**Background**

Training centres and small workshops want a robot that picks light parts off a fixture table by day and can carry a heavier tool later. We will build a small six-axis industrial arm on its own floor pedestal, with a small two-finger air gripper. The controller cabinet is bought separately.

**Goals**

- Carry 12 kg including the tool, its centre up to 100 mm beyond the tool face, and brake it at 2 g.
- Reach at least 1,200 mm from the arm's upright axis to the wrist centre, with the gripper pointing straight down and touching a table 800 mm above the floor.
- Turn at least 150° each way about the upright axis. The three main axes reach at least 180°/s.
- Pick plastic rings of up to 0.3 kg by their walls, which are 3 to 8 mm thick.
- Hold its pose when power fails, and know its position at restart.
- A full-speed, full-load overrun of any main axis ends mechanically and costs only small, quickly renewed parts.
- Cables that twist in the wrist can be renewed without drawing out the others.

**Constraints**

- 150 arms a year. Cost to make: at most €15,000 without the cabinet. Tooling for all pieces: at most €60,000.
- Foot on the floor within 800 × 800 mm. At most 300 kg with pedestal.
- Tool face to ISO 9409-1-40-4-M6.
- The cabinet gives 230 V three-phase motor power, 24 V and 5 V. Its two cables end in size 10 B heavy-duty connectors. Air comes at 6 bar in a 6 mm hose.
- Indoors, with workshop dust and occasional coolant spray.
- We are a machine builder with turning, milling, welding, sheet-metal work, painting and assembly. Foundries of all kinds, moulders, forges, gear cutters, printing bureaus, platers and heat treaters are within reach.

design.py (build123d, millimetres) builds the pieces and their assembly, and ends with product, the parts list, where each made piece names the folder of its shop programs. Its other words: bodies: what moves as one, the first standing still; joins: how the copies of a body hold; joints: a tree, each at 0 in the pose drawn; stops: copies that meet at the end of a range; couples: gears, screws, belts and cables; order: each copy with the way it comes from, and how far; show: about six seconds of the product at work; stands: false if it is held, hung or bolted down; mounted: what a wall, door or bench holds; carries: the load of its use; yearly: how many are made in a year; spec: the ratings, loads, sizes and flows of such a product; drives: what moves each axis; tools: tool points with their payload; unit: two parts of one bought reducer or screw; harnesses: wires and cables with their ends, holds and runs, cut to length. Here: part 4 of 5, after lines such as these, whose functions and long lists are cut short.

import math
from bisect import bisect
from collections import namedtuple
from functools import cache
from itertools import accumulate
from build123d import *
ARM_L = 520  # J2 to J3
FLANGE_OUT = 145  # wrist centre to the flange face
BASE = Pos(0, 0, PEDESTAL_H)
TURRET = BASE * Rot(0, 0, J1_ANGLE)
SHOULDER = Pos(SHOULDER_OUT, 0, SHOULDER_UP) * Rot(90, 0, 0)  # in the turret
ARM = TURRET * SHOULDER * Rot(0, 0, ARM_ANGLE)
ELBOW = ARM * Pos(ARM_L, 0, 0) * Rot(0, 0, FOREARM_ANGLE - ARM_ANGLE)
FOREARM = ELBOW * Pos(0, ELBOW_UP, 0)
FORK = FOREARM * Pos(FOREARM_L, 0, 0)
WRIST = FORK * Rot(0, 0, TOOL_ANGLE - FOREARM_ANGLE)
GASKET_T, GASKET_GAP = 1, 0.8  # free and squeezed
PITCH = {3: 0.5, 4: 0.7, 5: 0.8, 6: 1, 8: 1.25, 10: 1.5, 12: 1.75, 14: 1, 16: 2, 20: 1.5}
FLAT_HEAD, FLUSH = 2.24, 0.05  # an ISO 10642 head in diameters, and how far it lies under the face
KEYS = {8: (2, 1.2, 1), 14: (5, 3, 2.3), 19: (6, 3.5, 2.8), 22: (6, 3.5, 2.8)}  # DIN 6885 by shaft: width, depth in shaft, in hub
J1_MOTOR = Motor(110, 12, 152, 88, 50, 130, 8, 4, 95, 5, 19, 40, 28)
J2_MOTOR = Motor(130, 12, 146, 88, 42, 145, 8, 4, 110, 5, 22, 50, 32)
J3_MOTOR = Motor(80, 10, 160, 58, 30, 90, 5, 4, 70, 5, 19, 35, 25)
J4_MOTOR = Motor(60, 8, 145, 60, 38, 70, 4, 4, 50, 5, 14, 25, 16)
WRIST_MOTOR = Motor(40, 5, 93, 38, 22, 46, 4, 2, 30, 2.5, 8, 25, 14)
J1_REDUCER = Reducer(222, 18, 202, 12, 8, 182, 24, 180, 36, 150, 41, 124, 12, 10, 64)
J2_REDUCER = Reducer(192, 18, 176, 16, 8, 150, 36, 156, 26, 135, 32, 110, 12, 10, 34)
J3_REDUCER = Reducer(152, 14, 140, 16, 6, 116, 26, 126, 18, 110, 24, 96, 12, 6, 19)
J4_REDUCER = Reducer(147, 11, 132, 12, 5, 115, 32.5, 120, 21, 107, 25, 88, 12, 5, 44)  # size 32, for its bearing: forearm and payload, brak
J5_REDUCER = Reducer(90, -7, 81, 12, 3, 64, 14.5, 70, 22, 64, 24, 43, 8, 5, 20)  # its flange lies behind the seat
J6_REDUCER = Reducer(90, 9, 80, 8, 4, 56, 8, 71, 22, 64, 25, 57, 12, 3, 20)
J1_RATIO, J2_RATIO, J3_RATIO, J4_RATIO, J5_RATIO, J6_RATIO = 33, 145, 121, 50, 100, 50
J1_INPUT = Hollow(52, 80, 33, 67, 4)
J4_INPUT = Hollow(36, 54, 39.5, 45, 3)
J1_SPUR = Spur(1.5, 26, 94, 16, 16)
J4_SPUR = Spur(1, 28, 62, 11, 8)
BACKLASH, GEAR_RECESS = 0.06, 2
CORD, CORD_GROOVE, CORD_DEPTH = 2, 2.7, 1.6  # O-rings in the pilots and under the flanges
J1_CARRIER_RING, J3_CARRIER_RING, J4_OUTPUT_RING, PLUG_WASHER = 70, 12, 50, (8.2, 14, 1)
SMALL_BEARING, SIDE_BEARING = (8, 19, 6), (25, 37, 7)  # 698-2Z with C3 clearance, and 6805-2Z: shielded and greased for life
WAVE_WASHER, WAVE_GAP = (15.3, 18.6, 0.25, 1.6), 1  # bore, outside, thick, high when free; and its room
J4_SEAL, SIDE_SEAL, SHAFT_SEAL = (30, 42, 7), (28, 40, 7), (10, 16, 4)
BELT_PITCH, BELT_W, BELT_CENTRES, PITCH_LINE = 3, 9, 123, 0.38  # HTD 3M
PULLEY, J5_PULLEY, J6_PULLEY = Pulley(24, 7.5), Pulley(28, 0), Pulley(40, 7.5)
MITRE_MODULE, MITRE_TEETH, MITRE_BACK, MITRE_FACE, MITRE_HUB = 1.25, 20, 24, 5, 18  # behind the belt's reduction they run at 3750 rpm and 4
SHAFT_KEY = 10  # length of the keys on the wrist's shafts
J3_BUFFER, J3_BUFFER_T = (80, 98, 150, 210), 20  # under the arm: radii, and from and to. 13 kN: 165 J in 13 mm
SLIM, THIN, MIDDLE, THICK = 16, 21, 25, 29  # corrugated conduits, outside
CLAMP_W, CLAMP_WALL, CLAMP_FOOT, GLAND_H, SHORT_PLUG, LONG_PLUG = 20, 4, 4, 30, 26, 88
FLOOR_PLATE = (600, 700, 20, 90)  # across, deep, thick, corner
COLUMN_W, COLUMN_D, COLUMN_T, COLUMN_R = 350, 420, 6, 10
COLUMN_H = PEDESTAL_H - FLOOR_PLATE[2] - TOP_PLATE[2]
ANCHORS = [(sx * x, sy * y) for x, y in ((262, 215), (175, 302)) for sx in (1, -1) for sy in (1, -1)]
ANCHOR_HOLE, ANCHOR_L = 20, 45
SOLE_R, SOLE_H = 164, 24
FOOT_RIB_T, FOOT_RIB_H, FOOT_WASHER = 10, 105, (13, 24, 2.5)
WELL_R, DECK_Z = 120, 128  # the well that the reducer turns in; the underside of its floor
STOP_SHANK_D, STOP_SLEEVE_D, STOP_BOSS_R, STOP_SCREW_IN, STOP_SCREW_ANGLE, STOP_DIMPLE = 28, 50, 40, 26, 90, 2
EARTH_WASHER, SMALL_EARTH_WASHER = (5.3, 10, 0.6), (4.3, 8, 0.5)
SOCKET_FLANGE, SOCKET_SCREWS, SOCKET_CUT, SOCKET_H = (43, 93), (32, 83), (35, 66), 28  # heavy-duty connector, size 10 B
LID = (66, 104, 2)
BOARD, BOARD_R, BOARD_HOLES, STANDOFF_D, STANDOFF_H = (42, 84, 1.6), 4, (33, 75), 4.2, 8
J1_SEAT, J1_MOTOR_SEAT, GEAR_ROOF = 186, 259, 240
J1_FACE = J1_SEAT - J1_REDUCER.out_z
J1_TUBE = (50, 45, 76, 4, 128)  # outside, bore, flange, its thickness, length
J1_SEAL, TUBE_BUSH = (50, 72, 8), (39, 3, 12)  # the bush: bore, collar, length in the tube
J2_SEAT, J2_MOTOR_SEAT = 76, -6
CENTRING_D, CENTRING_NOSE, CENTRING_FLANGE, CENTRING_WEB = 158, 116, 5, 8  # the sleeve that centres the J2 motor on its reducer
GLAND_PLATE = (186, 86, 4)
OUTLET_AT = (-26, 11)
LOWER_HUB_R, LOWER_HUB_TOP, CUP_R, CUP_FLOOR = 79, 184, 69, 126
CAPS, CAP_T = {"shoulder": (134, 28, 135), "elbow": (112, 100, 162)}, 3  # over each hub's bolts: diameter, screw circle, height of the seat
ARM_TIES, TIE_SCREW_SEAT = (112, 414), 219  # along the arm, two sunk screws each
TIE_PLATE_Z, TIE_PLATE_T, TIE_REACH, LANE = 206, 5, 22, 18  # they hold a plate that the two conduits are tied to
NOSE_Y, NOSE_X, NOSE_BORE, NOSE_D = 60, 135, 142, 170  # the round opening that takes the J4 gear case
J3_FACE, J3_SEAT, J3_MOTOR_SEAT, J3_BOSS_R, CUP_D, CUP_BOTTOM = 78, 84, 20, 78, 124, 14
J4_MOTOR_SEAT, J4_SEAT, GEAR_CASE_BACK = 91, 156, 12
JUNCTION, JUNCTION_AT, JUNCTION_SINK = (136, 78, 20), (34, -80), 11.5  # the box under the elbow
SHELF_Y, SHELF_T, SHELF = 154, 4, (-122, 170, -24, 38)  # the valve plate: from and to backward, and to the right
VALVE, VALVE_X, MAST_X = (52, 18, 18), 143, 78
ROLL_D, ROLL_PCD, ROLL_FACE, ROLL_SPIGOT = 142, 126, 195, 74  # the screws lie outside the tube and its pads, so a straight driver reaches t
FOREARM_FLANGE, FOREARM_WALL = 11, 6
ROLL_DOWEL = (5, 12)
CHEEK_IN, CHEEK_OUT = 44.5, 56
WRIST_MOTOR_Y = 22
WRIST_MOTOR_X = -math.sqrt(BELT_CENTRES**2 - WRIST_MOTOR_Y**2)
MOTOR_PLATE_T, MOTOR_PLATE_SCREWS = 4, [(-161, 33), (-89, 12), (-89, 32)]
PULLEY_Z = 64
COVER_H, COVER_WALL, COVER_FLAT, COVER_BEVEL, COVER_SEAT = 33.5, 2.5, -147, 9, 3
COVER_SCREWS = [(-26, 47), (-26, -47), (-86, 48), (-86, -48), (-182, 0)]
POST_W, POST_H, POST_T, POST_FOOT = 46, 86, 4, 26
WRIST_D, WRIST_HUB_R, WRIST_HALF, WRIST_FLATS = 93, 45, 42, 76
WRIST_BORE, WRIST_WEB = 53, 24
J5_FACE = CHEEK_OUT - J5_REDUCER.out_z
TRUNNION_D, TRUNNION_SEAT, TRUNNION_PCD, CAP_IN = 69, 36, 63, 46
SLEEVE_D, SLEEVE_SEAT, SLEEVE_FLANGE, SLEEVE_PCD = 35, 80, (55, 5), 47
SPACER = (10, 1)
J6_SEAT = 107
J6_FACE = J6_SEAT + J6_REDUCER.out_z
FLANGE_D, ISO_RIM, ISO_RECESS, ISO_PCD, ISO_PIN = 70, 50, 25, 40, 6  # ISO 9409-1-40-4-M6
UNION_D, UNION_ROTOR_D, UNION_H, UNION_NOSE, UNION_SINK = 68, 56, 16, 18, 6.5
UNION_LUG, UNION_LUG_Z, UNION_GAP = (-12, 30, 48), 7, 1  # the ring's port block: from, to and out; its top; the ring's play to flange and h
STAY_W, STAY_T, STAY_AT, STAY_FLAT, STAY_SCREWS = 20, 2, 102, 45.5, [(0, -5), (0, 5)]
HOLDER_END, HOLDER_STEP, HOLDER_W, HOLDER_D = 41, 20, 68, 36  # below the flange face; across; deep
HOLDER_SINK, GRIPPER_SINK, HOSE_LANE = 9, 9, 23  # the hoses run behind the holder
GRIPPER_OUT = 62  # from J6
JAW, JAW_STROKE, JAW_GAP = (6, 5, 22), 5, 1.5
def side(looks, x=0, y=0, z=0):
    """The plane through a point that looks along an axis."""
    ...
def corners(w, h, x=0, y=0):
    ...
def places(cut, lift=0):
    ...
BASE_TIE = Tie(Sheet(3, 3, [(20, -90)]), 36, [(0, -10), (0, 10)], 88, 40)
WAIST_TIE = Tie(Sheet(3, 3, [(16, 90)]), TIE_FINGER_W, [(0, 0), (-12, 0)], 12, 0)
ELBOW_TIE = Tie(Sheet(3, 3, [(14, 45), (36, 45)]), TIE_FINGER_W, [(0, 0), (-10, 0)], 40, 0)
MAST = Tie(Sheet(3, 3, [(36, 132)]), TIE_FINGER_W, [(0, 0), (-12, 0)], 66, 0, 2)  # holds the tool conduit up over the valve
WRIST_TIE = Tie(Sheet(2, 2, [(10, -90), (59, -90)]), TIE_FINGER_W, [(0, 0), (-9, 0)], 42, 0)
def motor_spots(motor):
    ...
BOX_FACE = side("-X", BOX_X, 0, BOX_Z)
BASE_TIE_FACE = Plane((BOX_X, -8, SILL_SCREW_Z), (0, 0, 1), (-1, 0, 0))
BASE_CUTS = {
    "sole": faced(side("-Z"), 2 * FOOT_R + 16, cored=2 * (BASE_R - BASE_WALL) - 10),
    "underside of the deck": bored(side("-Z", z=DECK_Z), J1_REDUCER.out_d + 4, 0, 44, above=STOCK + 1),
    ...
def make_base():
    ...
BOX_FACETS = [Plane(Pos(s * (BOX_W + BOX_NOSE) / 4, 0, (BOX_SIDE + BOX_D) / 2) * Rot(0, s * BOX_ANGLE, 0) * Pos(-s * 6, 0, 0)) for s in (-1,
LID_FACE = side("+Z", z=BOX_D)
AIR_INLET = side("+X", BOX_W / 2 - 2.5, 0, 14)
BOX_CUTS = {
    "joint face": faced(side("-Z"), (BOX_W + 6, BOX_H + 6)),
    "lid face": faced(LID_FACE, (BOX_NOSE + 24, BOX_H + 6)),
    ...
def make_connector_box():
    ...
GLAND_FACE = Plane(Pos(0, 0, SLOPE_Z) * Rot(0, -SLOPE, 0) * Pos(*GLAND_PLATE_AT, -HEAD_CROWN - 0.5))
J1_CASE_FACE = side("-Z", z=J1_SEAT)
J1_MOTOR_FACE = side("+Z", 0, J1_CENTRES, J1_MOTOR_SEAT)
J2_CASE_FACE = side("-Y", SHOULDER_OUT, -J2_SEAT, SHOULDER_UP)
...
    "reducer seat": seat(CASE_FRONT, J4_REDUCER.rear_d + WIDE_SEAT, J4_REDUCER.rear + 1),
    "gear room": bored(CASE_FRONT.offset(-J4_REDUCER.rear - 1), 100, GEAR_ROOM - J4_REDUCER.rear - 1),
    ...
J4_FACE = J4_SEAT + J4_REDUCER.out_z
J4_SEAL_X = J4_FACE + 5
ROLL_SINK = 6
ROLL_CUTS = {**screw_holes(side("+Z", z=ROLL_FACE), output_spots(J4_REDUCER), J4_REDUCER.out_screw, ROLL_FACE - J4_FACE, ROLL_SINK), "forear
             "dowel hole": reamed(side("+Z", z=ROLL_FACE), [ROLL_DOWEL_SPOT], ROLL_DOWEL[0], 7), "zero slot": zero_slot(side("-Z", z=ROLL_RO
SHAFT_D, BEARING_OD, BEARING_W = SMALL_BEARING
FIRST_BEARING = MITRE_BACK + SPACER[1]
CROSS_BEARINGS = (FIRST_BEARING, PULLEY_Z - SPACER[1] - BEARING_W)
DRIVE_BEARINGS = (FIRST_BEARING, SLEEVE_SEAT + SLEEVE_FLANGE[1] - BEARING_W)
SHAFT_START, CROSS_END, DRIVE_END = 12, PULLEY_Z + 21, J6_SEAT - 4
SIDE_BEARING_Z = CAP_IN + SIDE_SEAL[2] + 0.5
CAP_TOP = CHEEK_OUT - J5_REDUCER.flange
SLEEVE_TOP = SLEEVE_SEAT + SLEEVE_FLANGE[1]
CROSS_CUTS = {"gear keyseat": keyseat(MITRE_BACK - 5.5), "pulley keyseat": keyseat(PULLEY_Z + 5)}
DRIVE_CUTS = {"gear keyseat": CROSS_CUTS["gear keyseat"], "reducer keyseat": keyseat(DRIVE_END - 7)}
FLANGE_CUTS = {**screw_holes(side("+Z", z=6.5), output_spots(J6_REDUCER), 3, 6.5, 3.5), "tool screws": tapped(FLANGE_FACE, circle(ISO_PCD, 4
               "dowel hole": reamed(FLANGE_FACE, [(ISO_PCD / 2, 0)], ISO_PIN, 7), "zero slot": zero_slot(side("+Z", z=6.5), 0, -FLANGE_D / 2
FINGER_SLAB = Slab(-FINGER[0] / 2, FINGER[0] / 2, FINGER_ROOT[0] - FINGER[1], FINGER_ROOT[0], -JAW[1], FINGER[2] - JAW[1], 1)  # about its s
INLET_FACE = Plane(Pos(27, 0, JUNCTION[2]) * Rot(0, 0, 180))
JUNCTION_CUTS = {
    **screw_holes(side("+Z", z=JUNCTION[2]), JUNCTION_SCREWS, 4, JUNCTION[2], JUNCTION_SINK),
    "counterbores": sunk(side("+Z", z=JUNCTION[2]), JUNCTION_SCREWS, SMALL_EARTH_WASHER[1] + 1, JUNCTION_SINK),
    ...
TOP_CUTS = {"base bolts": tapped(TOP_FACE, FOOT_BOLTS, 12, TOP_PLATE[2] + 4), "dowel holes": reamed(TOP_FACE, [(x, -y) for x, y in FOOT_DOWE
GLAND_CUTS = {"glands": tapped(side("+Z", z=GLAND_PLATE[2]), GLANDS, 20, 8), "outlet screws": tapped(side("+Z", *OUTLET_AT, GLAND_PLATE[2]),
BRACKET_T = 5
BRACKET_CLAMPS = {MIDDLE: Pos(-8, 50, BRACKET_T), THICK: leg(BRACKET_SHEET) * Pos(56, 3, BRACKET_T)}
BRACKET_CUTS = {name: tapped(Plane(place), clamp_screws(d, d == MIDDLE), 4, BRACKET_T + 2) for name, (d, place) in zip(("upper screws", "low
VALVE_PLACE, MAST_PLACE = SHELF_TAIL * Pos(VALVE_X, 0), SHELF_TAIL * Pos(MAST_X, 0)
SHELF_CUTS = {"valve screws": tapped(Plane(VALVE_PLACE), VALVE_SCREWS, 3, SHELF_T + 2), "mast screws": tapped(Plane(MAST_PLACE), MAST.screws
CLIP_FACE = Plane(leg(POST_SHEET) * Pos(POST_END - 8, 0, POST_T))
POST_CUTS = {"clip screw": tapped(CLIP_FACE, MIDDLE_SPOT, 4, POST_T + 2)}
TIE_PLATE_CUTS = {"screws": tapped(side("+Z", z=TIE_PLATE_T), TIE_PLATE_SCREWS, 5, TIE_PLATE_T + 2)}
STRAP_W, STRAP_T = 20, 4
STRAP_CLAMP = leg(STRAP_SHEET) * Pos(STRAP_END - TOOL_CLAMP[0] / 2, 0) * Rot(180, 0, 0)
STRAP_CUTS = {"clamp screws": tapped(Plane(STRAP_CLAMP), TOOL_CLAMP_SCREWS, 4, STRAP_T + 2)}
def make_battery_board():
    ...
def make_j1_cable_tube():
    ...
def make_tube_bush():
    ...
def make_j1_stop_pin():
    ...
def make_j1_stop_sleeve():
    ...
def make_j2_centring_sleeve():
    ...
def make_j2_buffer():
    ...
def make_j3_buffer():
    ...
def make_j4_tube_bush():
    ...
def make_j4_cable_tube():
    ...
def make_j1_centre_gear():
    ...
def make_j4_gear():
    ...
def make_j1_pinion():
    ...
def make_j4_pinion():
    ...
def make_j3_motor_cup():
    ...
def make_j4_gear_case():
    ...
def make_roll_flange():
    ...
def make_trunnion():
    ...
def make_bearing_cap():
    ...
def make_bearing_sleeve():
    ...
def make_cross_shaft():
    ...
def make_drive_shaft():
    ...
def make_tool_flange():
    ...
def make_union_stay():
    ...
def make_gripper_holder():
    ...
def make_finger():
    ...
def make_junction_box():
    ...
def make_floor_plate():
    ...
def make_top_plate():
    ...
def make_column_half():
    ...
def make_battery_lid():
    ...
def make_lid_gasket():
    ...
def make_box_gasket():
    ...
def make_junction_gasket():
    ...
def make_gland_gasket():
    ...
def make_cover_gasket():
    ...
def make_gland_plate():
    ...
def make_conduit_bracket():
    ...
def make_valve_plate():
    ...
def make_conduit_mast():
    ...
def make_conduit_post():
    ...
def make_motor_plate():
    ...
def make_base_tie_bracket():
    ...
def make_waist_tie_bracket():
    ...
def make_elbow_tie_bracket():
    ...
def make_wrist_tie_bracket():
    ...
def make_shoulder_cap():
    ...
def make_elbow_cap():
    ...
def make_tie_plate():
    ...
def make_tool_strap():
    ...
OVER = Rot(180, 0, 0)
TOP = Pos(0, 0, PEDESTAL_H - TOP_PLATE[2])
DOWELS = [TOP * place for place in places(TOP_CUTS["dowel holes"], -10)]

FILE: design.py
COLUMN_HALVES = [Rot(0, 0, a) * Plane((-COLUMN_W / 2, 0, FLOOR_PLATE[2] + COLUMN_H / 2), (0, -1, 0), (1, 0, 0)).location for a in (0, 180)]
BOX = BASE * BOX_FACE.offset(GASKET_GAP).location
SOCKETS = [BOX * facet.location for facet in BOX_FACETS]
HOODS = [socket * Pos(0, 0, SOCKET_H) for socket in SOCKETS]
BATTERY_LID = BOX * LID_FACE.offset(GASKET_GAP).location
BATTERY_BOARD = BATTERY_LID * Pos(0, 0, LID[2] - STANDOFF_H) * OVER
EARTHS = [BASE * place for place in places(BASE_CUTS["earth screws"])]
TUBE_ENDS = [BASE * Pos(0, 0, DECK_Z + J1_TUBE[4]), BASE * Pos(0, 0, DECK_Z - J1_TUBE[3]) * OVER]
TIE_FEET = [BASE * BASE_TIE_FACE.location, TURRET * WAIST_TIE_FACE.location, FOREARM * WRIST_TIE_FACE.location, ELBOW * NOSE_FACE.location * ELBOW_TIE_FACE.location]
TIE_PLATES = [ARM * Pos(x, 0, TIE_PLATE_Z - TIE_PLATE_T) * Rot(0, 0, turn) for x, turn in zip(ARM_TIES, (0, 180))]
SQUEEZED = Pos(0, 0, (GASKET_GAP - GASKET_T) / 2)
IN_RECESS = Pos(0, 0, CORD_DEPTH / 2)
GLANDS_ON = TURRET * GLAND_FACE.offset(GASKET_GAP).location
AIR_GLAND, ENCODER_GLAND = (TURRET * place for place in places(TURRET_CUTS["wall glands"]))
GLAND_PLACES = [*(GLANDS_ON * place for place in places(GLAND_CUTS["glands"])), ENCODER_GLAND]
BRACKET = TURRET * BRACKET_FACE.location
SIDE_CLAMPS = {d: BRACKET * place for d, place in BRACKET_CLAMPS.items()}
JUNCTION_BOX = ELBOW * JUNCTION_FACE.offset(GASKET_GAP).location
OUTLETS = [GLANDS_ON * Pos(*OUTLET_AT, GLAND_PLATE[2]), JUNCTION_BOX * INLET_FACE.location]
GEAR_CASE = ELBOW * NOSE_FACE.location
ROLL = FOREARM * side("+X").location
J4_TUBE_ENDS = [ROLL * Pos(0, 0, ROLL_FACE), ROLL * Pos(0, 0, J4_MOTOR_SEAT) * OVER]
RIGHT, LEFT = SIDE_FACES = [FOREARM * cheek.location for cheek in CHEEKS]
CAP = FORK * OVER
ACROSS, ALONG = WRIST * OVER, WRIST * side("+X").location  # the wrist's two shafts
DRIVE = ALONG * Rot(0, 0, 180 / MITRE_TEETH)  # half a tooth on, to mesh
FLANGE, TOOL = ALONG * Pos(0, 0, J6_FACE), ALONG * Pos(0, 0, FLANGE_OUT)

R1, R1_FIXED = TURRET * J1_CASE_FACE.location, BASE * J1_CASE_FACE.location  # reducers
R2, R2_OUT = TURRET * J2_CASE_FACE.location, ARM * Pos(0, 0, J2_SEAT)
R3, R3_OUT = ELBOW * Pos(0, 0, J3_SEAT), ARM * Pos(ARM_L, 0, J3_SEAT)
R4 = ROLL * Pos(0, 0, J4_SEAT)
R5, R5_OUT = RIGHT * OVER, WRIST * Pos(0, 0, CHEEK_OUT) * OVER
R6, R6_IN = ALONG * Pos(0, 0, J6_SEAT), DRIVE * Pos(0, 0, J6_SEAT)
M1 = TURRET * J1_MOTOR_FACE.location * Rot(0, 180, 0)  # motors
M2 = TURRET * SHOULDER * Pos(0, 0, J2_MOTOR_SEAT) * Rot(0, 0, -90)
M3 = ELBOW * Pos(0, 0, J3_MOTOR_SEAT)
M4 = GEAR_CASE * Pos(CASE_BACK.origin) * Rot(0, 0, 180)
M5, M6 = WRIST_MOTORS = [face * Pos(WRIST_MOTOR_X, WRIST_MOTOR_Y) * Rot(0, 0, 180) for face in SIDE_FACES]
PLUGS = [frame * mouth.location * Rot(0, 0, turn) for frame, motor, turns in ((M1, J1_MOTOR, (168, 180)), (M2, J2_MOTOR, (120, 90))) for mouth, turn in zip(motor_sockets(motor), turns)]
ROTOR_1, ROTOR_4 = M1 * Rot(0, 0, 90), M4 * Rot(0, 0, 180 / J4_SPUR.pinion)  # turned to mesh
PINION_1, PINION_4 = ROTOR_1 * Pos(0, 0, J1_MOTOR.pilot_h + 1), ROTOR_4 * Pos(0, 0, J4_MOTOR.pilot_h + 1)
WHEEL_1, WHEEL_4 = R1 * input_threads(J1_INPUT).plane.location, R4 * input_threads(J4_INPUT).plane.location
*PULLEYS, J6_PULLEY_PLACE = [shaft * Pos(0, 0, PULLEY_Z - CHEEK_OUT) for shaft in (M5, M6, ACROSS * Pos(0, 0, CHEEK_OUT))]
J5_PULLEY_PLACE = FORK * Pos(0, 0, PULLEY_Z + PULLEY.hub_l)
KEY_PLACES = [frame * places(cut, -cut.depth)[0] for frame, cuts in ((R5, [J5_KEYSEAT]), (ACROSS, CROSS_CUTS.values()), (DRIVE, DRIVE_CUTS.values())) for cut in cuts]
BELTS = [face * Rot(0, 0, -math.degrees(math.asin(WRIST_MOTOR_Y / BELT_CENTRES))) * Pos(0, 0, BELT_Z - CHEEK_OUT) for face in SIDE_FACES]
SHAFT_BEARINGS = [shaft * Pos(0, 0, z) for shaft, both in ((ACROSS, CROSS_BEARINGS), (DRIVE, DRIVE_BEARINGS)) for z in both]
SHIMS = [ACROSS * Pos(0, 0, MITRE_BACK), ACROSS * Pos(0, 0, PULLEY_Z - SPACER[1]), DRIVE * Pos(0, 0, MITRE_BACK)]
SHAFT_SEALS = [housing * Pos(0, 0, FIRST_BEARING + BEARING_W + 1) for housing in (ACROSS, ALONG)]
WAVE_WASHERS = [place * Pos(0, 0, -(WAVE_GAP + WAVE_WASHER[3]) / 2) for place in SHAFT_BEARINGS[1::2]]
J2_BLOCK, J3_BLOCK = TURRET * J2_BUFFER_FACE.location, ARM * J3_BUFFER_FACE.location
HUB_CAPS = {name: ARM * face.location for name, face in CAP_FACES.items()}
GEAR_ROOMS = {"J1": (TURRET, TURRET_CUTS), "J2": (TURRET, TURRET_CUTS), "J3": (ARM, ARM_CUTS), "J4": (GEAR_CASE, GEAR_CASE_CUTS), "wrist": (WRIST, WRIST_CUTS)}
GREASE = {kind: [frame * places(cuts[f"{room} grease {kind}"])[0] for room, (frame, cuts) in GEAR_ROOMS.items()] for kind in ("inlet", "outlet")}
GREASED = ["turret", "turret", "upper arm", "elbow", "wrist"]
VALVE_PLATE = ELBOW * Plane((0, SHELF_Y, 0), (-1, 0, 0), (0, 1, 0)).location
POST_PLACES = [FOREARM * face.location * Rot(0, 0, 180) for face in POST_FACES]
HAND = TOOL * Pos(0, GRIPPER_OUT, HOLDER_END) * Rot(0, 0, 90)
JAWS = [HAND * Rot(0, 0, a) * Pos(0, JAW_GAP / 2) for a in (0, 180)]
FINGERS = [jaw * JAW_SCREW.plane.location for jaw in JAWS]
STRAP = TOOL * Plane((0, 0, UNION_LUG_Z), (0, 1, 0), (0, 0, -1)).location
STAY = WRIST * STAY_FACE.location

# ---------------------------------------------------------------- Screws
# Cap and set screws are class 12.9 and 45H, set with medium thread locker, which also seals the holes that go through.
# Screws that go into aluminium or bear on it are tightened as class 8.8: M3 1.3, M4 3, M5 6, M6 10, M8 25 and M10 49 N m.
# An M6 then pulls 10 kN on a cast thread that strips at 24, an M4 4.4 kN on one that strips at 12.
# Heads on soft seats take less: on plastics M3 0.2 and M4 0.4 N m, on the two buffers M6 4 N m.
Screws = namedtuple("Screws", "m length body seats standard", defaults=("ISO4762",))


def into(frames, threads, grip, length, body):
    """Cap screws in a set of tapped holes, through so much of other pieces."""
    return Screws(threads.size, length, body, [frame * place for frame in (frames if isinstance(frames, list) else [frames]) for place in places(threads, grip)])


def set_screws(frames, thread, onto, length, body):
    """Set screws whose tips bear on a flat or key at that radius."""
    return into(frames, thread, onto + length - thread.plane.origin.X, length, body)._replace(standard="ISO4026")


def key_top(motor):
    return motor.shaft / 2 + KEYS[motor.shaft][0] - KEYS[motor.shaft][1]


SCREWS = {
    "Base bolt": into(TOP, TOP_CUTS["base bolts"], SOLE_H - 2 + FOOT_WASHER[2], 45, "base"),
    "Box screw": into(BASE, BASE_CUTS["box screws"], 22 + GASKET_GAP, 30, "base"),
    "Socket screw": Screws(4, 10, "base", [s * Pos(x, y, 4) for s in SOCKETS for x, y in corners(*SOCKET_SCREWS)]),
    "Lid screw": into(BOX, BOX_CUTS["lid screws"], LID[2] + GASKET_GAP, 10, "base"),
    "Board screw": Screws(3, 6, "base", [BATTERY_BOARD * Pos(x, y, BOARD[2]) for x, y in corners(*BOARD_HOLES)]),
    "Earth screw": into(BASE, BASE_CUTS["earth screws"], EARTH_WASHER[2] + 1, 10, "base"),
    "Base tie screw": into(BASE, BASE_CUTS["tie screws"], BASE_TIE.sheet.t, 10, "base"),
    "Tube screw": into(BASE, BASE_CUTS["tube screws"], J1_TUBE[3], 10, "base"),
    "J1 carrier screw": into(R1_FIXED, output_threads(J1_REDUCER), J1_FACE - DECK_Z, 30, "base"),
    "J1 case screw": into(TURRET, TURRET_CUTS["J1 case screws"], J1_REDUCER.flange, 35, "turret"),
    "J1 gear screw": into(R1, input_threads(J1_INPUT), J1_SPUR.width - GEAR_RECESS - 7, 12, "j1 input"),
    "J1 pinion screw": set_screws(PINION_1, pinion_cuts(J1_SPUR, J1_MOTOR)["set screw"], key_top(J1_MOTOR), 5, "j1 rotor"),
    "J1 motor screw": into(TURRET, TURRET_CUTS["J1 motor screws"], J1_MOTOR.flange, 25, "turret"),
    "Waist tie screw": into(TURRET, TURRET_HOLES["tie screws"], WAIST_TIE.sheet.t, 10, "turret"),

    "Stop pin screw": into(TURRET, TURRET_HOLES["stop pin screw"], STOP_SHANK_D / 2 - STOP_DIMPLE + 25 - STOP_BOSS_R, 25, "turret")._replace(standard="ISO4026"),
    "J2 buffer screw": into(TURRET, TURRET_CUTS["buffer screw"], 6, 16, "turret"),
    "J3 buffer screw": into(ARM, ARM_CUTS["buffer screws"], J3_BUFFER_T / 2, 20, "upper arm"),
    "Hub cap screw": Screws(3, 8, "upper arm", [ARM * place for name in CAPS for place in places(ARM_CUTS[f"{name} cap screws"], CAP_T - FLUSH)], "ISO10642"),
    "Grease plug": Screws(8, 10, GREASED, [outlet * Pos(0, 0, PLUG_WASHER[2]) for outlet in GREASE["outlet"]]),
    "Gland plate screw": into(TURRET, TURRET_CUTS["gland plate screws"], GLAND_PLATE[2] + GASKET_GAP + EARTH_WASHER[2], 14, "turret"),
    "Outlet screw": into(GLANDS_ON, GLAND_CUTS["outlet screws"], 4, 8, "turret"),
    "Inlet screw": into(JUNCTION_BOX, JUNCTION_CUTS["inlet screws"], 4, 10, "elbow"),
    "Bracket screw": into(TURRET, TURRET_CUTS["bracket screws"], BRACKET_T, 14, "turret"),
    "Upper clamp screw": into(BRACKET, BRACKET_CUTS["upper screws"], CLAMP_FOOT, 8, "turret"),
    "Lower clamp screw": into(BRACKET, BRACKET_CUTS["lower screws"], CLAMP_FOOT, 8, "turret"),
    "J2 case screw": into(TURRET, TURRET_CUTS["J2 case screws"], CENTRING_FLANGE + J2_REDUCER.flange, 40, "turret"),
    "J2 motor screw": into(TURRET, TURRET_CUTS["J2 motor screws"], J2_MOTOR.flange, 25, "turret"),
    "J2 carrier screw": into(R2_OUT, output_threads(J2_REDUCER), CUP_FLOOR - 2 - J2_OUT, 30, "upper arm"),
    "Tie plate screw": into(TIE_PLATES, TIE_PLATE_CUTS["screws"], TIE_SCREW_SEAT - TIE_PLATE_Z, 18, "upper arm"),
    "J3 carrier screw": into(R3_OUT, output_threads(J3_REDUCER), J3_SCREW_SEAT - J3_OUT, 55, "upper arm"),
    "J3 case screw": into(ELBOW, ELBOW_CUTS["J3 case screws"], J3_SEAT - J3_FACE + J3_REDUCER.flange, 35, "elbow"),
    "J3 motor screw": into(ELBOW, CUP_CUTS["motor screws"], J3_MOTOR.flange, 18, "elbow"),
    "Gear case screw": into(ELBOW, ELBOW_CUTS["gear case screws"], J4_SEAT - NOSE_X - 8, 25, "elbow"),
    "J4 motor screw": into(GEAR_CASE, GEAR_CASE_CUTS["motor screws"], J4_MOTOR.flange, 14, "elbow"),
    "J4 pinion screw": set_screws(PINION_4, pinion_cuts(J4_SPUR, J4_MOTOR)["set screw"], key_top(J4_MOTOR), 4, "j4 rotor"),
    "J4 gear screw": into(R4, input_threads(J4_INPUT), J4_SPUR.width - GEAR_RECESS, 12, "j4 input"),
    "J4 case screw": into(GEAR_CASE, GEAR_CASE_CUTS["reducer screws"], J4_REDUCER.flange, 25, "elbow"),
    "Elbow tie screw": into(GEAR_CASE, GEAR_CASE_CUTS["tie screws"], ELBOW_TIE.sheet.t, 10, "elbow"),
    "Junction screw": into(ELBOW, ELBOW_CUTS["junction screws"], JUNCTION[2] - JUNCTION_SINK + GASKET_GAP + SMALL_EARTH_WASHER[2], 16, "elbow"),
    "Valve plate screw": into(ELBOW, ELBOW_CUTS["shelf screws"], SHELF_T, 12, "elbow"),
    "Valve screw": into(VALVE_PLATE, SHELF_CUTS["valve screws"], VALVE[2], 25, "elbow"),
    "Mast screw": into(VALVE_PLATE, SHELF_CUTS["mast screws"], MAST.sheet.t, 8, "elbow"),
    "J4 output screw": into(R4, output_threads(J4_REDUCER), ROLL_FACE - ROLL_SINK - J4_FACE, 16, "forearm"),
    "Forearm screw": into(ROLL, ROLL_CUTS["forearm screws"], FOREARM_FLANGE, 25, "forearm"),
    "Post screw": Screws(4, 10, "forearm", [post * Pos(x, y, POST_T) for post in POST_PLACES for x, y in POST_SCREWS]),
    "Clip screw": into(POST_PLACES, POST_CUTS["clip screw"], CLAMP_FOOT, 8, "forearm"),
    "J5 case screw": into(FOREARM, FOREARM_CUTS["right J5 screws"], -J5_REDUCER.flange, 14, "forearm"),
    "Cap screw": into(FOREARM, FOREARM_CUTS["left J5 screws"], CAP_TOP - CHEEK_OUT, 14, "forearm"),
    "Wrist motor screw": Screws(4, 8, "forearm", [motor * Pos(x, y, -WRIST_MOTOR.flange) * OVER for motor in WRIST_MOTORS for x, y in motor_spots(WRIST_MOTOR)]),
    "Motor plate screw": Screws(4, 10, "forearm", [face * Pos(x, y, MOTOR_PLATE_T) for face in SIDE_FACES for x, y in MOTOR_PLATE_SCREWS]),
    "Wrist tie screw": into(FOREARM, FOREARM_CUTS["tie screws"], WRIST_TIE.sheet.t, 8, "forearm"),
    "Cover screw": Screws(3, 10, "forearm", [face * Pos(x, y, GASKET_GAP + COVER_SEAT) for face in SIDE_FACES for x, y in COVER_SCREWS]),
    "Pulley screw": set_screws(PULLEYS, pulley_screw(PULLEY), key_top(WRIST_MOTOR), 4, ["j5 rotor", "j6 rotor"]),
    "J6 pulley screw": set_screws(J6_PULLEY_PLACE, pulley_screw(J6_PULLEY), key_top(WRIST_MOTOR), 4, "cross shaft"),
    "J5 pulley screw": set_screws(J5_PULLEY_PLACE, pulley_screw(J5_PULLEY), key_top(WRIST_MOTOR), 5, "j5 input"),
    "Mitre screw": set_screws([ACROSS, DRIVE], MITRE_SCREW, key_top(WRIST_MOTOR), 4, ["cross shaft", "j6 input"]),
    "J5 output screw": into(R5_OUT, output_threads(J5_REDUCER), J5_FACE - WRIST_WEB, 16, "wrist"),
    "Trunnion screw": into(WRIST, WRIST_CUTS["trunnion screws"], WRIST_HALF - TRUNNION_SEAT, 12, "wrist"),
    "Sleeve screw": into(WRIST, WRIST_CUTS["sleeve screws"], SLEEVE_FLANGE[1], 12, "wrist"),
    "J6 case screw": into(WRIST, WRIST_CUTS["J6 case screws"], J6_REDUCER.flange, 20, "wrist"),
    "Flange screw": into(R6, output_threads(J6_REDUCER), 3, 8, "flange"),
    "Union screw": into(FLANGE, FLANGE_CUTS["tool screws"], UNION_H - UNION_SINK, 20, "flange"),
    "Stay screw": into(WRIST, WRIST_CUTS["stay screws"], STAY_T, 10, "wrist"),
    "Ring screw": into(TOOL, UNION_THREADS["stay"], STAY_T, 10, "wrist"),
    "Holder screw": into(TOOL, UNION_THREADS["holder"], HOLDER_END - UNION_H - HOLDER_SINK, 25, "flange"),
    "Gripper screw": into(HAND, GRIPPER_SCREWS, HOLDER_END - HOLDER_STEP - GRIPPER_SINK, 20, "flange"),
    "Strap screw": into(TOOL, UNION_THREADS["strap"], STRAP_T, 12, "wrist"),
    "Tool clamp screw": into(STRAP, STRAP_CUTS["clamp screws"], CLAMP_FOOT, 8, "wrist"),
    "Finger screw": into(JAWS, JAW_SCREW, FINGER_SLAB.z1 - FLUSH, 8, ["jaw a", "jaw b"])._replace(standard="ISO10642"),
}


def screws(name):
    kind = SCREWS[name]
    return [place * make_screw(kind.standard, kind.m, kind.length) for place in kind.seats]


def each(frames, piece):
    return [frame * piece for frame in frames]


def under(name, washer):
    return [place * Pos(0, 0, -washer[2]) for place in SCREWS[name].seats]


if __name__ == "__main__":
    assembly = Compound(children=[
        Location() * make_floor_plate(),  # Floor plate-1
        *each(COLUMN_HALVES, make_column_half()),  # Column half
        TOP * make_top_plate(),  # Top plate-1
        *each([Pos(x, y, ANCHOR_L) for x, y in ANCHORS], make_stud()),  # Anchor stud
        *each([Pos(x, y, FLOOR_PLATE[2]) for x, y in ANCHORS], make_ring(17, 30, 3)),  # Anchor washer
        *each([Pos(x, y, FLOOR_PLATE[2] + 3) for x, y in ANCHORS], make_nut(16, 24, 14.8)),  # Anchor nut
        DOWELS[0] * make_pin(8, 20),  # Base dowel-1
        DOWELS[1] * make_diamond_pin(8.02, 20),  # Diamond pin-1
        BASE * make_base(),  # Base-1
        BASE * BOX_FACE.location * SQUEEZED * make_box_gasket(),  # Box gasket-1
        BOX * make_connector_box(),  # Connector box-1
        *each([BASE * p for p in places(BASE_CUTS["bolt seats"])], make_ring(*FOOT_WASHER)),  # Foot washer
        *each(SOCKETS, make_socket()),  # Socket housing
        SOCKETS[0] * make_insert(),  # Power insert-1
        SOCKETS[1] * make_insert(),  # Signal insert-1
        HOODS[0] * make_hood(False),  # Power hood-1
        HOODS[1] * make_hood(True),  # Signal hood-1
        BOX * AIR_INLET.location * make_air_inlet(),  # Air inlet-1
        BOX * LID_FACE.location * SQUEEZED * make_lid_gasket(),  # Lid gasket-1
        BATTERY_LID * make_battery_lid(),  # Battery lid-1
        *each([BATTERY_BOARD * Pos(x, y, -STANDOFF_H) for x, y in corners(*BOARD_HOLES)], make_standoff()),  # Standoff
        BATTERY_BOARD * make_battery_board(),  # Battery board-1
        *each(EARTHS + under("Gland plate screw", EARTH_WASHER), make_ring(*EARTH_WASHER)),  # Earth lock washer
        *each(under("Junction screw", SMALL_EARTH_WASHER), make_ring(*SMALL_EARTH_WASHER)),  # Junction lock washer
        TIE_FEET[0] * make_base_tie_bracket(),  # Base tie bracket-1
        TIE_FEET[1] * make_waist_tie_bracket(),  # Waist tie bracket-1
        TIE_FEET[2] * make_wrist_tie_bracket(),  # Wrist tie bracket-1
        TIE_FEET[3] * make_elbow_tie_bracket(),  # Elbow tie bracket-1
        *each(TIE_PLATES, make_tie_plate()),  # Tie plate
        BASE * Pos(0, 0, DECK_Z) * make_j1_cable_tube(),  # J1 cable tube-1
        *each(TUBE_ENDS, make_tube_bush()),  # Tube bush
        BASE * Pos(0, 0, DECK_Z) * IN_RECESS * make_o_ring(J1_TUBE[0]),  # Tube O-ring-1
        BASE * Pos(0, 0, J1_FACE) * OVER * IN_RECESS * make_o_ring(J1_CARRIER_RING),  # J1 carrier O-ring-1
        *each([ARM * Pos(ARM_L + x, y, J3_OUT) * IN_RECESS for x, y in J3_GREASE], make_o_ring(J3_CARRIER_RING)),  # J3 carrier O-ring
        R1 * make_reducer_case(J1_REDUCER),  # J1 reducer case-1
        R1_FIXED * make_reducer_output(J1_REDUCER, True),  # J1 reducer output-1
        R1 * make_reducer_input(J1_REDUCER, J1_INPUT),  # J1 reducer input-1
        R1 * Pos(0, 0, -6) * make_o_ring(o_ring_bore(J1_REDUCER)),  # J1 O-ring-1
        WHEEL_1 * make_j1_centre_gear(),  # J1 centre gear-1
        TURRET * Pos(0, 0, GEAR_ROOF) * make_lip_seal(J1_SEAL),  # J1 lip seal-1
        TURRET * make_turret(),  # Turret-1
        TURRET * STOP_PIN_FACE.location * make_j1_stop_sleeve(),  # J1 stop sleeve-1
        TURRET * STOP_PIN_FACE.location * make_j1_stop_pin(),  # J1 stop pin-1
        M1 * make_motor(J1_MOTOR),  # J1 motor-1
        ROTOR_1 * make_rotor(J1_MOTOR),  # J1 rotor-1
        M1 * IN_RECESS * make_o_ring(J1_MOTOR.pilot),  # J1 motor O-ring-1
        ROTOR_1 * key_place(J1_MOTOR) * make_key(6, J1_MOTOR.key_l),  # J1 key-1
        PINION_1 * make_j1_pinion(),  # J1 pinion-1
        TURRET * SHOULDER * make_j2_centring_sleeve(),  # J2 centring sleeve-1
        TURRET * CENTRING_FACE.location * OVER * IN_RECESS * make_o_ring(CENTRING_D),  # Centring O-ring-1
        R2 * make_reducer_case(J2_REDUCER),  # J2 reducer case-1
        R2_OUT * make_reducer_output(J2_REDUCER),  # J2 reducer output-1
        R2 * Rot(0, 0, -90) * make_reducer_input(J2_REDUCER, socket=input_socket(J2_MOTOR, J2_MOTOR_SEAT - J2_SEAT)),  # J2 reducer input-1
        R2 * Pos(0, 0, -6) * make_o_ring(o_ring_bore(J2_REDUCER)),  # J2 O-ring-1
        M2 * make_motor(J2_MOTOR),  # J2 motor-1
        M2 * make_rotor(J2_MOTOR),  # J2 rotor-1
        M2 * IN_RECESS * make_o_ring(CENTRING_NOSE),  # J2 motor O-ring-1
        M2 * key_place(J2_MOTOR) * make_key(6, J2_MOTOR.key_l),  # J2 key-1
        PLUGS[0] * make_motor_plug(LONG_PLUG),  # Power plug-1
        *each(PLUGS[1:], make_motor_plug(SHORT_PLUG)),  # Angled plug
        TURRET * GLAND_FACE.location * SQUEEZED * make_gland_gasket(),  # Gland gasket-1
        GLANDS_ON * make_gland_plate(),  # Gland plate-1
        *each(GLAND_PLACES, make_gland(SLIM)),  # Conduit gland
        AIR_GLAND * make_gland(MIDDLE),  # Air gland-1
        *each(OUTLETS, make_outlet()),  # Conduit elbow
        BRACKET * make_conduit_bracket(),  # Conduit bracket-1
        SIDE_CLAMPS[THICK] * make_clamp(THICK),  # Thick clamp-1
        SIDE_CLAMPS[MIDDLE] * make_clamp(MIDDLE, True),  # Side clamp-1
        VALVE_PLATE * MAST_PLACE * make_conduit_mast(),  # Conduit mast-1
        STRAP * STRAP_CLAMP * make_tool_clamp(),  # Tool clamp-1
        J2_BLOCK * make_j2_buffer(),  # J2 buffer-1
        J3_BLOCK * make_j3_buffer(),  # J3 buffer-1
        *each(GREASE["inlet"], make_grease_nipple()),  # Grease nipple
        *each(GREASE["outlet"], make_ring(*PLUG_WASHER)),  # Plug washer
        ARM * make_upper_arm(),  # Upper arm-1
        HUB_CAPS["shoulder"] * make_shoulder_cap(),  # Shoulder cap-1
        HUB_CAPS["elbow"] * make_elbow_cap(),  # Elbow cap-1
        R3 * make_reducer_case(J3_REDUCER),  # J3 reducer case-1
        R3_OUT * make_reducer_output(J3_REDUCER),  # J3 reducer output-1
        R3 * make_reducer_input(J3_REDUCER, socket=input_socket(J3_MOTOR, J3_MOTOR_SEAT - J3_SEAT)),  # J3 reducer input-1
        R3 * Pos(0, 0, -6) * make_o_ring(o_ring_bore(J3_REDUCER)),  # J3 O-ring-1
        ELBOW * make_j3_motor_cup(),  # J3 motor cup-1
        M3 * make_motor(J3_MOTOR),  # J3 motor-1
        M3 * make_rotor(J3_MOTOR),  # J3 rotor-1
        M3 * IN_RECESS * make_o_ring(J3_MOTOR.pilot),  # J3 motor O-ring-1
        M3 * key_place(J3_MOTOR) * make_key(6, J3_MOTOR.key_l),  # J3 key-1
        ELBOW * make_elbow_housing(),  # Elbow housing-1
        GEAR_CASE * make_j4_gear_case(),  # J4 gear case-1
        M4 * make_motor(J4_MOTOR),  # J4 motor-1
        ROTOR_4 * make_rotor(J4_MOTOR),  # J4 rotor-1
        M4 * IN_RECESS * make_o_ring(J4_MOTOR.pilot),  # J4 motor O-ring-1
        ROTOR_4 * key_place(J4_MOTOR) * make_key(5, J4_MOTOR.key_l),  # J4 key-1
        PINION_4 * make_j4_pinion(),  # J4 pinion-1
        WHEEL_4 * make_j4_gear(),  # J4 gear-1
        ROLL * Pos(0, 0, J4_MOTOR_SEAT) * make_j4_cable_tube(),  # J4 cable tube-1
        *each(J4_TUBE_ENDS, make_j4_tube_bush()),  # J4 tube bush
        R4 * make_reducer_case(J4_REDUCER),  # J4 reducer case-1
        R4 * make_reducer_output(J4_REDUCER, True),  # J4 reducer output-1
        R4 * make_reducer_input(J4_REDUCER, J4_INPUT),  # J4 reducer input-1
        R4 * Pos(0, 0, -6) * make_o_ring(o_ring_bore(J4_REDUCER)),  # J4 O-ring-1
        ELBOW * JUNCTION_FACE.location * SQUEEZED * make_junction_gasket(),  # Junction gasket-1
        JUNCTION_BOX * make_junction_box(),  # Junction box-1
        VALVE_PLATE * make_valve_plate(),  # Valve plate-1
        VALVE_PLATE * VALVE_PLACE * make_valve(),  # Valve-1
        ROLL * make_roll_flange(),  # Roll flange-1
        ROLL * Pos(0, 0, J4_SEAL_X) * make_lip_seal(J4_SEAL),  # J4 lip seal-1
        ROLL * Pos(0, 0, J4_FACE) * IN_RECESS * make_o_ring(J4_OUTPUT_RING),  # J4 output O-ring-1
        ROLL * places(ROLL_CUTS["dowel hole"], -7)[0] * make_pin(*ROLL_DOWEL),  # Roll dowel-1
        FOREARM * make_forearm(),  # Forearm-1
        *each(POST_PLACES, make_conduit_post()),  # Conduit post
        *each([post * CLIP_FACE.location for post in POST_PLACES], make_clip()),  # Conduit clip
        *each(SIDE_FACES, make_motor_plate()),  # Motor plate
        *each(WRIST_MOTORS, make_motor(WRIST_MOTOR)),  # Wrist motor
        *each(WRIST_MOTORS, make_rotor(WRIST_MOTOR)),  # Wrist rotor
        *each([motor * key_place(WRIST_MOTOR) for motor in WRIST_MOTORS], make_key(2, WRIST_MOTOR.key_l)),  # Wrist motor key
        *each(PULLEYS, make_pulley(PULLEY)),  # Pulley
        J5_PULLEY_PLACE * make_pulley(J5_PULLEY),  # J5 pulley-1
        J6_PULLEY_PLACE * make_pulley(J6_PULLEY),  # J6 pulley-1
        BELTS[0] * make_belt(J5_PULLEY),  # J5 belt-1
        BELTS[1] * make_belt(J6_PULLEY),  # J6 belt-1
        *each([face * SQUEEZED for face in SIDE_FACES], make_cover_gasket()),  # Cover gasket
        *each([face * Pos(0, 0, GASKET_GAP) for face in SIDE_FACES], make_belt_cover()),  # Belt cover
        R5 * make_reducer_case(J5_REDUCER),  # J5 reducer case-1
        R5_OUT * make_reducer_output(J5_REDUCER),  # J5 reducer output-1
        R5 * make_reducer_input(J5_REDUCER, stub=CROSS_END - CHEEK_OUT),  # J5 reducer input-1
        CAP * make_bearing_cap(),  # Bearing cap-1
        CAP * Pos(0, 0, CAP_IN) * make_lip_seal(SIDE_SEAL),  # Side lip seal-1

        CAP * Pos(0, 0, SIDE_BEARING_Z) * make_bearing_ring(SIDE_BEARING, False),  # Side bearing outer-1
        CAP * Pos(0, 0, SIDE_BEARING_Z) * make_bearing_ring(SIDE_BEARING, True),  # Side bearing inner-1
        WRIST * make_wrist_body(),  # Wrist body-1
        ACROSS * make_trunnion(),  # Trunnion-1
        ALONG * make_bearing_sleeve(),  # Bearing sleeve-1
        WRIST * Pos(0, 0, -TRUNNION_SEAT) * IN_RECESS * make_o_ring(WRIST_BORE),  # Trunnion O-ring-1
        ALONG * Pos(0, 0, SLEEVE_SEAT) * OVER * IN_RECESS * make_o_ring(SLEEVE_D),  # Sleeve O-ring-1
        *each(SHAFT_SEALS, make_lip_seal(SHAFT_SEAL)),  # Shaft lip seal
        *each(WAVE_WASHERS, make_wave_washer()),  # Wave washer
        *each(SHAFT_BEARINGS, make_bearing_ring(SMALL_BEARING, False)),  # Shaft bearing outer
        *each(SHAFT_BEARINGS, make_bearing_ring(SMALL_BEARING, True)),  # Shaft bearing inner
        ACROSS * make_cross_shaft(),  # Cross shaft-1
        DRIVE * make_drive_shaft(),  # Drive shaft-1
        *each(SHIMS, make_ring(SHAFT_D + 0.1, *SPACER)),  # Shim
        *each([ACROSS, DRIVE], make_mitre_gear()),  # Mitre gear
        *each(KEY_PLACES, make_key(2, SHAFT_KEY)),  # Shaft key
        R6 * make_reducer_case(J6_REDUCER),  # J6 reducer case-1
        R6 * make_reducer_output(J6_REDUCER),  # J6 reducer output-1
        R6_IN * make_reducer_input(J6_REDUCER, socket=(SHAFT_D, SLEEVE_TOP + 3 - J6_SEAT, DRIVE_END + 1 - J6_SEAT)),  # J6 reducer input-1
        FLANGE * make_tool_flange(),  # Tool flange-1
        TOOL * Pos(ISO_PCD / 2, 0, -7) * make_pin(ISO_PIN, 12),  # Tool dowel-1
        TOOL * make_union_rotor(),  # Union rotor-1
        TOOL * make_union_ring(),  # Union ring-1
        STAY * make_union_stay(),  # Union stay-1
        TOOL * make_gripper_holder(),  # Gripper holder-1
        STRAP * make_tool_strap(),  # Tool strap-1
        HAND * make_gripper(),  # Gripper-1
        *each(JAWS, make_jaw()),  # Jaw
        *each(FINGERS, make_finger()),  # Finger
        *screws("Base bolt"),  # Base bolt
        *screws("Box screw"),  # Box screw
        *screws("Socket screw"),  # Socket screw
        *screws("Lid screw"),  # Lid screw
        *screws("Board screw"),  # Board screw
        *screws("Earth screw"),  # Earth screw
        *screws("Tube screw"),  # Tube screw
        *screws("J1 carrier screw"),  # J1 carrier screw
        *screws("J1 case screw"),  # J1 case screw
        *screws("J1 gear screw"),  # J1 gear screw
        *screws("J1 pinion screw"),  # J1 pinion screw
        *screws("J1 motor screw"),  # J1 motor screw
        *screws("Base tie screw"),  # Base tie screw
        *screws("Waist tie screw"),  # Waist tie screw
        *screws("Wrist tie screw"),  # Wrist tie screw
        *screws("Tie plate screw"),  # Tie plate screw
        *screws("Elbow tie screw"),  # Elbow tie screw
        *screws("Stop pin screw"),  # Stop pin screw
        *screws("J2 buffer screw"),  # J2 buffer screw
        *screws("J3 buffer screw"),  # J3 buffer screw
        *screws("Hub cap screw"),  # Hub cap screw
        *screws("Grease plug"),  # Grease plug
        *screws("Gland plate screw"),  # Gland plate screw
        *screws("Outlet screw"),  # Outlet screw
        *screws("Inlet screw"),  # Inlet screw
        *screws("Bracket screw"),  # Bracket screw
        *screws("Upper clamp screw"),  # Upper clamp screw
        *screws("Lower clamp screw"),  # Lower clamp screw
        *screws("J2 case screw"),  # J2 case screw
        *screws("J2 motor screw"),  # J2 motor screw
        *screws("J2 carrier screw"),  # J2 carrier screw
        *screws("J3 carrier screw"),  # J3 carrier screw
        *screws("J3 case screw"),  # J3 case screw
        *screws("J3 motor screw"),  # J3 motor screw
        *screws("Gear case screw"),  # Gear case screw
        *screws("J4 motor screw"),  # J4 motor screw
        *screws("J4 pinion screw"),  # J4 pinion screw
        *screws("J4 gear screw"),  # J4 gear screw
        *screws("J4 case screw"),  # J4 case screw
        *screws("Junction screw"),  # Junction screw
        *screws("Valve plate screw"),  # Valve plate screw
        *screws("Valve screw"),  # Valve screw
        *screws("Mast screw"),  # Mast screw
        *screws("J4 output screw"),  # J4 output screw
        *screws("Forearm screw"),  # Forearm screw
        *screws("Post screw"),  # Post screw
        *screws("Clip screw"),  # Clip screw
        *screws("J5 case screw"),  # J5 case screw
        *screws("Cap screw"),  # Cap screw
        *screws("Wrist motor screw"),  # Wrist motor screw
        *screws("Motor plate screw"),  # Motor plate screw
        *screws("Cover screw"),  # Cover screw
        *screws("Pulley screw"),  # Pulley screw
        *screws("J5 pulley screw"),  # J5 pulley screw
        *screws("J6 pulley screw"),  # J6 pulley screw
        *screws("Mitre screw"),  # Mitre screw
        *screws("J5 output screw"),  # J5 output screw
        *screws("Trunnion screw"),  # Trunnion screw
        *screws("Sleeve screw"),  # Sleeve screw
        *screws("J6 case screw"),  # J6 case screw
        *screws("Flange screw"),  # Flange screw
        *screws("Union screw"),  # Union screw
        *screws("Stay screw"),  # Stay screw
        *screws("Ring screw"),  # Ring screw
        *screws("Holder screw"),  # Holder screw
        *screws("Gripper screw"),  # Gripper screw
        *screws("Strap screw"),  # Strap screw
        *screws("Tool clamp screw"),  # Tool clamp screw
        *screws("Finger screw"),  # Finger screw
    ])


# ---------------------------------------------------------------- Pieces: the body of each copy, and what it is
CAST, BAR, SHEET_ALUMINIUM, SOFT_ALUMINIUM = "aluminium A356", "aluminium 6061-T6", "aluminium 5052-H32", "aluminium 1050-H14"
STEEL, SHAFT_STEEL, TOUGH_STEEL, GEAR_STEEL = "mild steel S235", "steel C45", "alloy steel 42CrMo4", "case-hardening steel 16MnCr5"
RUBBER, ACETAL, NYLON = "rubber NBR", "acetal (POM)", "PA12"
YELLOW, BLACK, PEDESTAL_PAINT = "#f0bd12 paint", "#17181f paint", "#11141e paint"
# The shafts of J1 to J4 stand in grease; the wrist's run dry.
MOTORS = {j: f"AC servo motor 230 V {rating}, 3000 rpm rated and {top} at most, with {'' if j == 5 else 'shaft oil seal, '}24 V holding brake and 17-bit absolute encoder"
          for j, (rating, top) in enumerate((("1 kW, 3.2 N m", 5000), ("1.5 kW, 4.8 N m", 5000), ("750 W, 2.4 N m", 5000), ("400 W, 1.27 N m", 6000), ("150 W, 0.48 N m", 6500)), 1)}
REDUCERS = {1: f"cycloidal reducer, hollow, {J1_RATIO} to 1, 490 N m, with angular-contact bearings and seals", 2: f"cycloidal reducer, {J2_RATIO} to 1, 600 N m, with angular-contact bearings and seals",
            3: f"cycloidal reducer, {J3_RATIO} to 1, 245 N m, with angular-contact bearings and seals", 4: f"strain wave reducer, hollow unit 32, {J4_RATIO} to 1, 76 N m, peak 216, crossed rollers for 580 N m of tilt",
            5: f"strain wave reducer, high-torque cup unit 20 with input shaft, {J5_RATIO} to 1, 52 N m, peak 107, crossed rollers",
            6: f"strain wave reducer, high-torque unit 20 with keyed input and rear pilot, {J6_RATIO} to 1, 33 N m, peak 73, crossed rollers"}
ROTARY_UNION = "rotary union for a robot flange ISO 9409-1-40, two air ways, 10 bar, with ball bearing, seals and push-in fittings for 4 mm hose"
AIR_GRIPPER = "parallel air gripper, two cylinders of bore 10, jaws kept central by rack and pinion, stroke 10"


def made(material, finish):
    return {"material": material, "finish": finish}


def bought(name, material=None, finish=None, grams=None, **more):
    return {key: value for key, value in {"bought": name, "material": material, "finish": finish, "grams": grams, **more}.items() if value}


def point(frame, x=0, y=0, z=0):
    return [round(v, 4) for v in (frame * Pos(x, y, z)).position]


def way(frame, x=0, y=0, z=0):
    return [round(v, 7) for v in ((frame * Pos(x, y, z)).position - frame.position).normalized()]


def female(cut):
    return [{"male": False, "d": cut.size, "pitch": PITCH[cut.size], "from": point(p), "to": point(p, z=-cut.depth)} for p in places(cut)]


def male(d, length, place=Location()):
    return {"male": True, "d": d, "pitch": PITCH[d], "from": point(place), "to": point(place, z=-length)}


PIECES = {
    "Floor plate": (["base"], made(STEEL, PEDESTAL_PAINT)),
    "Column half": (["base"] * 2, made(STEEL, PEDESTAL_PAINT)),
    "Top plate": (["base"], made(STEEL, PEDESTAL_PAINT)),
    "Anchor stud": (["base"] * 8, bought(f"ROD M16x{ANCHOR_L}", finish="zinc steel")),
    "Anchor washer": (["base"] * 8, bought("ISO7089 M16", finish="zinc steel")),
    "Anchor nut": (["base"] * 8, bought("ISO4032 M16", finish="zinc steel")),
    "Base dowel": (["base"], bought("ISO2338 8x20")),
    "Diamond pin": (["base"], bought("diamond locating pin 8 x 20, shank p6, hardened and ground", "steel", "bright steel", 7)),
    "Base": (["base"], made(CAST, BLACK)),
    "Box gasket": (["base"], made(RUBBER, "black rubber")),
    "Connector box": (["base"], made(CAST, BLACK)),
    "Foot washer": (["base"] * 6, bought("ISO7089 M12", finish="zinc steel")),
    "Socket housing": (["base"] * 2, bought("heavy-duty bulkhead housing 10 B, two levers, IP65", "aluminium", "grey paint", 130)),
    "Power insert": (["base"], bought("heavy-duty male crimp insert 10 B, 42 pins and earth, 10 A 250 V", "PC", "light grey plastic", 60)),
    "Signal insert": (["base"], bought("heavy-duty female crimp insert 10 B, 75 pins and earth, 10 A 250 V", "PC", "light grey plastic", 60)),
    "Power hood": (["base"], bought("heavy-duty hood plug 10 B, top entry, with gland", "aluminium", "grey paint", 240)),
    "Signal hood": (["base"], bought("heavy-duty hood plug 10 B, side entry, with gland", "aluminium", "grey paint", 240)),
    "Air inlet": (["base"], bought("push-in bulkhead union M14x1 for 6 mm hose", "brass", "nickel", 25, threads=[male(14, 14)])),
    "Lid gasket": (["base"], made(RUBBER, "black rubber")),
    "Battery lid": (["base"], made(STEEL, BLACK)),
    "Standoff": (["base"] * 4, bought(f"blind self-clinching standoff M3, {STANDOFF_H} long", "steel", "zinc steel", 0.6, threads=female(STANDOFF_THREAD))),
    "Battery board": (["base"], made("FR4", "green plastic")),
    "Earth lock washer": (["base"] * 2 + ["turret"] * 4, bought("serrated lock washer DIN 6798 A 5.3", "steel", "zinc steel", 0.25)),
    "Junction lock washer": (["elbow"] * 4, bought("serrated lock washer DIN 6798 A 4.3", "steel", "zinc steel", 0.14)),
    "Base tie bracket": (["base"], made(STEEL, "zinc steel")),
    "Waist tie bracket": (["turret"], made(STEEL, "zinc steel")),
    "Wrist tie bracket": (["forearm"], made(STEEL, "zinc steel")),
    "Elbow tie bracket": (["elbow"], made(STEEL, "zinc steel")),
    "Tie plate": (["upper arm"] * 2, made(STEEL, "zinc steel")),
    "J1 cable tube": (["base"], made(SHAFT_STEEL, "blackened steel")),
    "Tube bush": (["base"] * 2, made(ACETAL, "white plastic")),
    "Tube O-ring": (["base"], bought(f"ORING {J1_TUBE[0]}x{CORD}")),
    "J1 carrier O-ring": (["base"], bought(f"ORING {J1_CARRIER_RING}x{CORD}")),
    "J3 carrier O-ring": (["upper arm"] * 2, bought(f"ORING {J3_CARRIER_RING}x{CORD}")),
    "J1 reducer case": (["turret"], bought(REDUCERS[1], "alloy steel", "blackened steel", 6400)),
    "J1 reducer output": (["base"], bought(REDUCERS[1], "alloy steel", "bright steel", 6500, threads=female(output_threads(J1_REDUCER)))),
    "J1 reducer input": (["j1 input"], bought(REDUCERS[1], "alloy steel", "bright steel", 700, threads=female(input_threads(J1_INPUT)))),
    "J1 O-ring": (["turret"], bought(f"ORING {o_ring_bore(J1_REDUCER):g}x{CORD}")),
    "J1 centre gear": (["j1 input"], made(GEAR_STEEL, "bright steel")),
    "J1 lip seal": (["turret"], bought("rotary shaft seal 50 x 72 x 8, type A, nbr", "rubber NBR", "black rubber", 25)),
    "Turret": (["turret"], made(CAST, YELLOW)),
    "J1 stop sleeve": (["turret"], made(SHAFT_STEEL, "blackened steel")),
    "J1 stop pin": (["turret"], made(TOUGH_STEEL, "blackened steel")),
    "J1 motor": (["turret"], bought(MOTORS[1], "aluminium", BLACK, 4700, threads=[male(20, 8, mouth.location) for mouth in motor_sockets(J1_MOTOR)])),
    "J1 rotor": (["j1 rotor"], bought(MOTORS[1], "steel", "bright steel", 1400)),
    "J1 motor O-ring": (["turret"], bought(f"ORING {J1_MOTOR.pilot}x{CORD}")),
    "J1 key": (["j1 rotor"], bought("parallel key DIN 6885 A 6 x 6 x 28", "steel", "bright steel", 8)),
    "J1 pinion": (["j1 rotor"], made(GEAR_STEEL, "bright steel")),
    "J2 centring sleeve": (["turret"], made(BAR, "aluminium")),
    "Centring O-ring": (["turret"], bought(f"ORING {CENTRING_D}x{CORD}")),
    "J2 reducer case": (["turret"], bought(REDUCERS[2], "alloy steel", "blackened steel", 4450)),
    "J2 reducer output": (["upper arm"], bought(REDUCERS[2], "alloy steel", "bright steel", 5900, threads=female(output_threads(J2_REDUCER)))),
    "J2 reducer input": (["j2 rotor"], bought(REDUCERS[2], "alloy steel", "bright steel", 550)),
    "J2 O-ring": (["turret"], bought(f"ORING {o_ring_bore(J2_REDUCER):g}x{CORD}")),
    "J2 motor": (["turret"], bought(MOTORS[2], "aluminium", BLACK, 6600, threads=[male(20, 8, mouth.location) for mouth in motor_sockets(J2_MOTOR)])),
    "J2 rotor": (["j2 rotor"], bought(MOTORS[2], "steel", "bright steel", 2100)),
    "J2 motor O-ring": (["turret"], bought(f"ORING {CENTRING_NOSE}x{CORD}")),
    "J2 key": (["j2 rotor"], bought("parallel key DIN 6885 A 6 x 6 x 32", "steel", "bright steel", 9)),
    "Power plug": (["turret"], bought("M23 plug, 6 pins, with conduit elbow", "aluminium", "dark grey paint", 160, threads=female(PLUG_NUT))),
    "Angled plug": (["turret"] * 3, bought("M23 angled plug, coded, with a 6-pin power or 9-pin signal insert", "aluminium", "dark grey paint", 100, threads=female(PLUG_NUT))),
    "Gland gasket": (["turret"], made(RUBBER, "black rubber")),
    "Gland plate": (["turret"], made(STEEL, BLACK)),
    "Conduit gland": (["turret"] * 4, bought("conduit gland M20x1.5 for 16 mm conduit", "PA6", "black plastic", 9, threads=[male(20, 8)])),
    "Air gland": (["turret"], bought("conduit gland M20x1.5 for 25 mm conduit", "PA6", "black plastic", 14, threads=[male(20, 8)])),
    "Conduit elbow": (["turret", "elbow"], bought("flanged conduit elbow for 29 mm conduit, IP66", "PA6", "black plastic", 60)),
    "Conduit bracket": (["turret"], made(STEEL, BLACK)),
    "Thick clamp": (["turret"], bought("conduit clamp 29", "PA6", "black plastic", 22)),
    "Side clamp": (["turret"], bought("conduit clamp 25 with one foot", "PA6", "black plastic", 15)),
    "Conduit mast": (["elbow"], made(STEEL, BLACK)),
    "Tool clamp": (["wrist"], bought("conduit block clamp 21", "PA6", "black plastic", 35)),
    "J2 buffer": (["turret"], made(SOFT_ALUMINIUM, BLACK)),
    "J3 buffer": (["upper arm"], made(SOFT_ALUMINIUM, BLACK)),
    "Grease nipple": (GREASED, bought("grease nipple DIN 71412 A M6", "steel", "zinc steel", 3, threads=[male(6, 5.5)])),
    "Plug washer": (GREASED, bought("sealing washer DIN 7603 A 8 x 14", "copper", "copper", 0.9)),
    "Upper arm": (["upper arm"], made(CAST, BLACK)),
    "Shoulder cap": (["upper arm"], made(SHEET_ALUMINIUM, BLACK)),
    "Elbow cap": (["upper arm"], made(SHEET_ALUMINIUM, BLACK)),
    "J3 reducer case": (["elbow"], bought(REDUCERS[3], "alloy steel", "blackened steel", 1800)),
    "J3 reducer output": (["upper arm"], bought(REDUCERS[3], "alloy steel", "bright steel", 2930, threads=female(output_threads(J3_REDUCER)))),
    "J3 reducer input": (["j3 rotor"], bought(REDUCERS[3], "alloy steel", "bright steel", 200)),
    "J3 O-ring": (["elbow"], bought(f"ORING {o_ring_bore(J3_REDUCER):g}x{CORD}")),
    "J3 motor cup": (["elbow"], made(BAR, BLACK)),
    "J3 motor": (["elbow"], bought(MOTORS[3], "aluminium", BLACK, 2900)),
    "J3 rotor": (["j3 rotor"], bought(MOTORS[3], "steel", "bright steel", 800)),
    "J3 motor O-ring": (["elbow"], bought(f"ORING {J3_MOTOR.pilot}x{CORD}")),
    "J3 key": (["j3 rotor"], bought("parallel key DIN 6885 A 6 x 6 x 25", "steel", "bright steel", 7)),
    "Elbow housing": (["elbow"], made(CAST, YELLOW)),
    "J4 gear case": (["elbow"], made(BAR, YELLOW)),
    "J4 motor": (["elbow"], bought(MOTORS[4], "aluminium", BLACK, 1400)),
    "J4 rotor": (["j4 rotor"], bought(MOTORS[4], "steel", "bright steel", 400)),
    "J4 motor O-ring": (["elbow"], bought(f"ORING {J4_MOTOR.pilot}x{CORD}")),
    "J4 key": (["j4 rotor"], bought("parallel key DIN 6885 A 5 x 5 x 16", "steel", "bright steel", 3)),
    "J4 pinion": (["j4 rotor"], made(GEAR_STEEL, "bright steel")),
    "J4 gear": (["j4 input"], made(GEAR_STEEL, "bright steel")),
    "J4 cable tube": (["elbow"], made(SHAFT_STEEL, "blackened steel")),
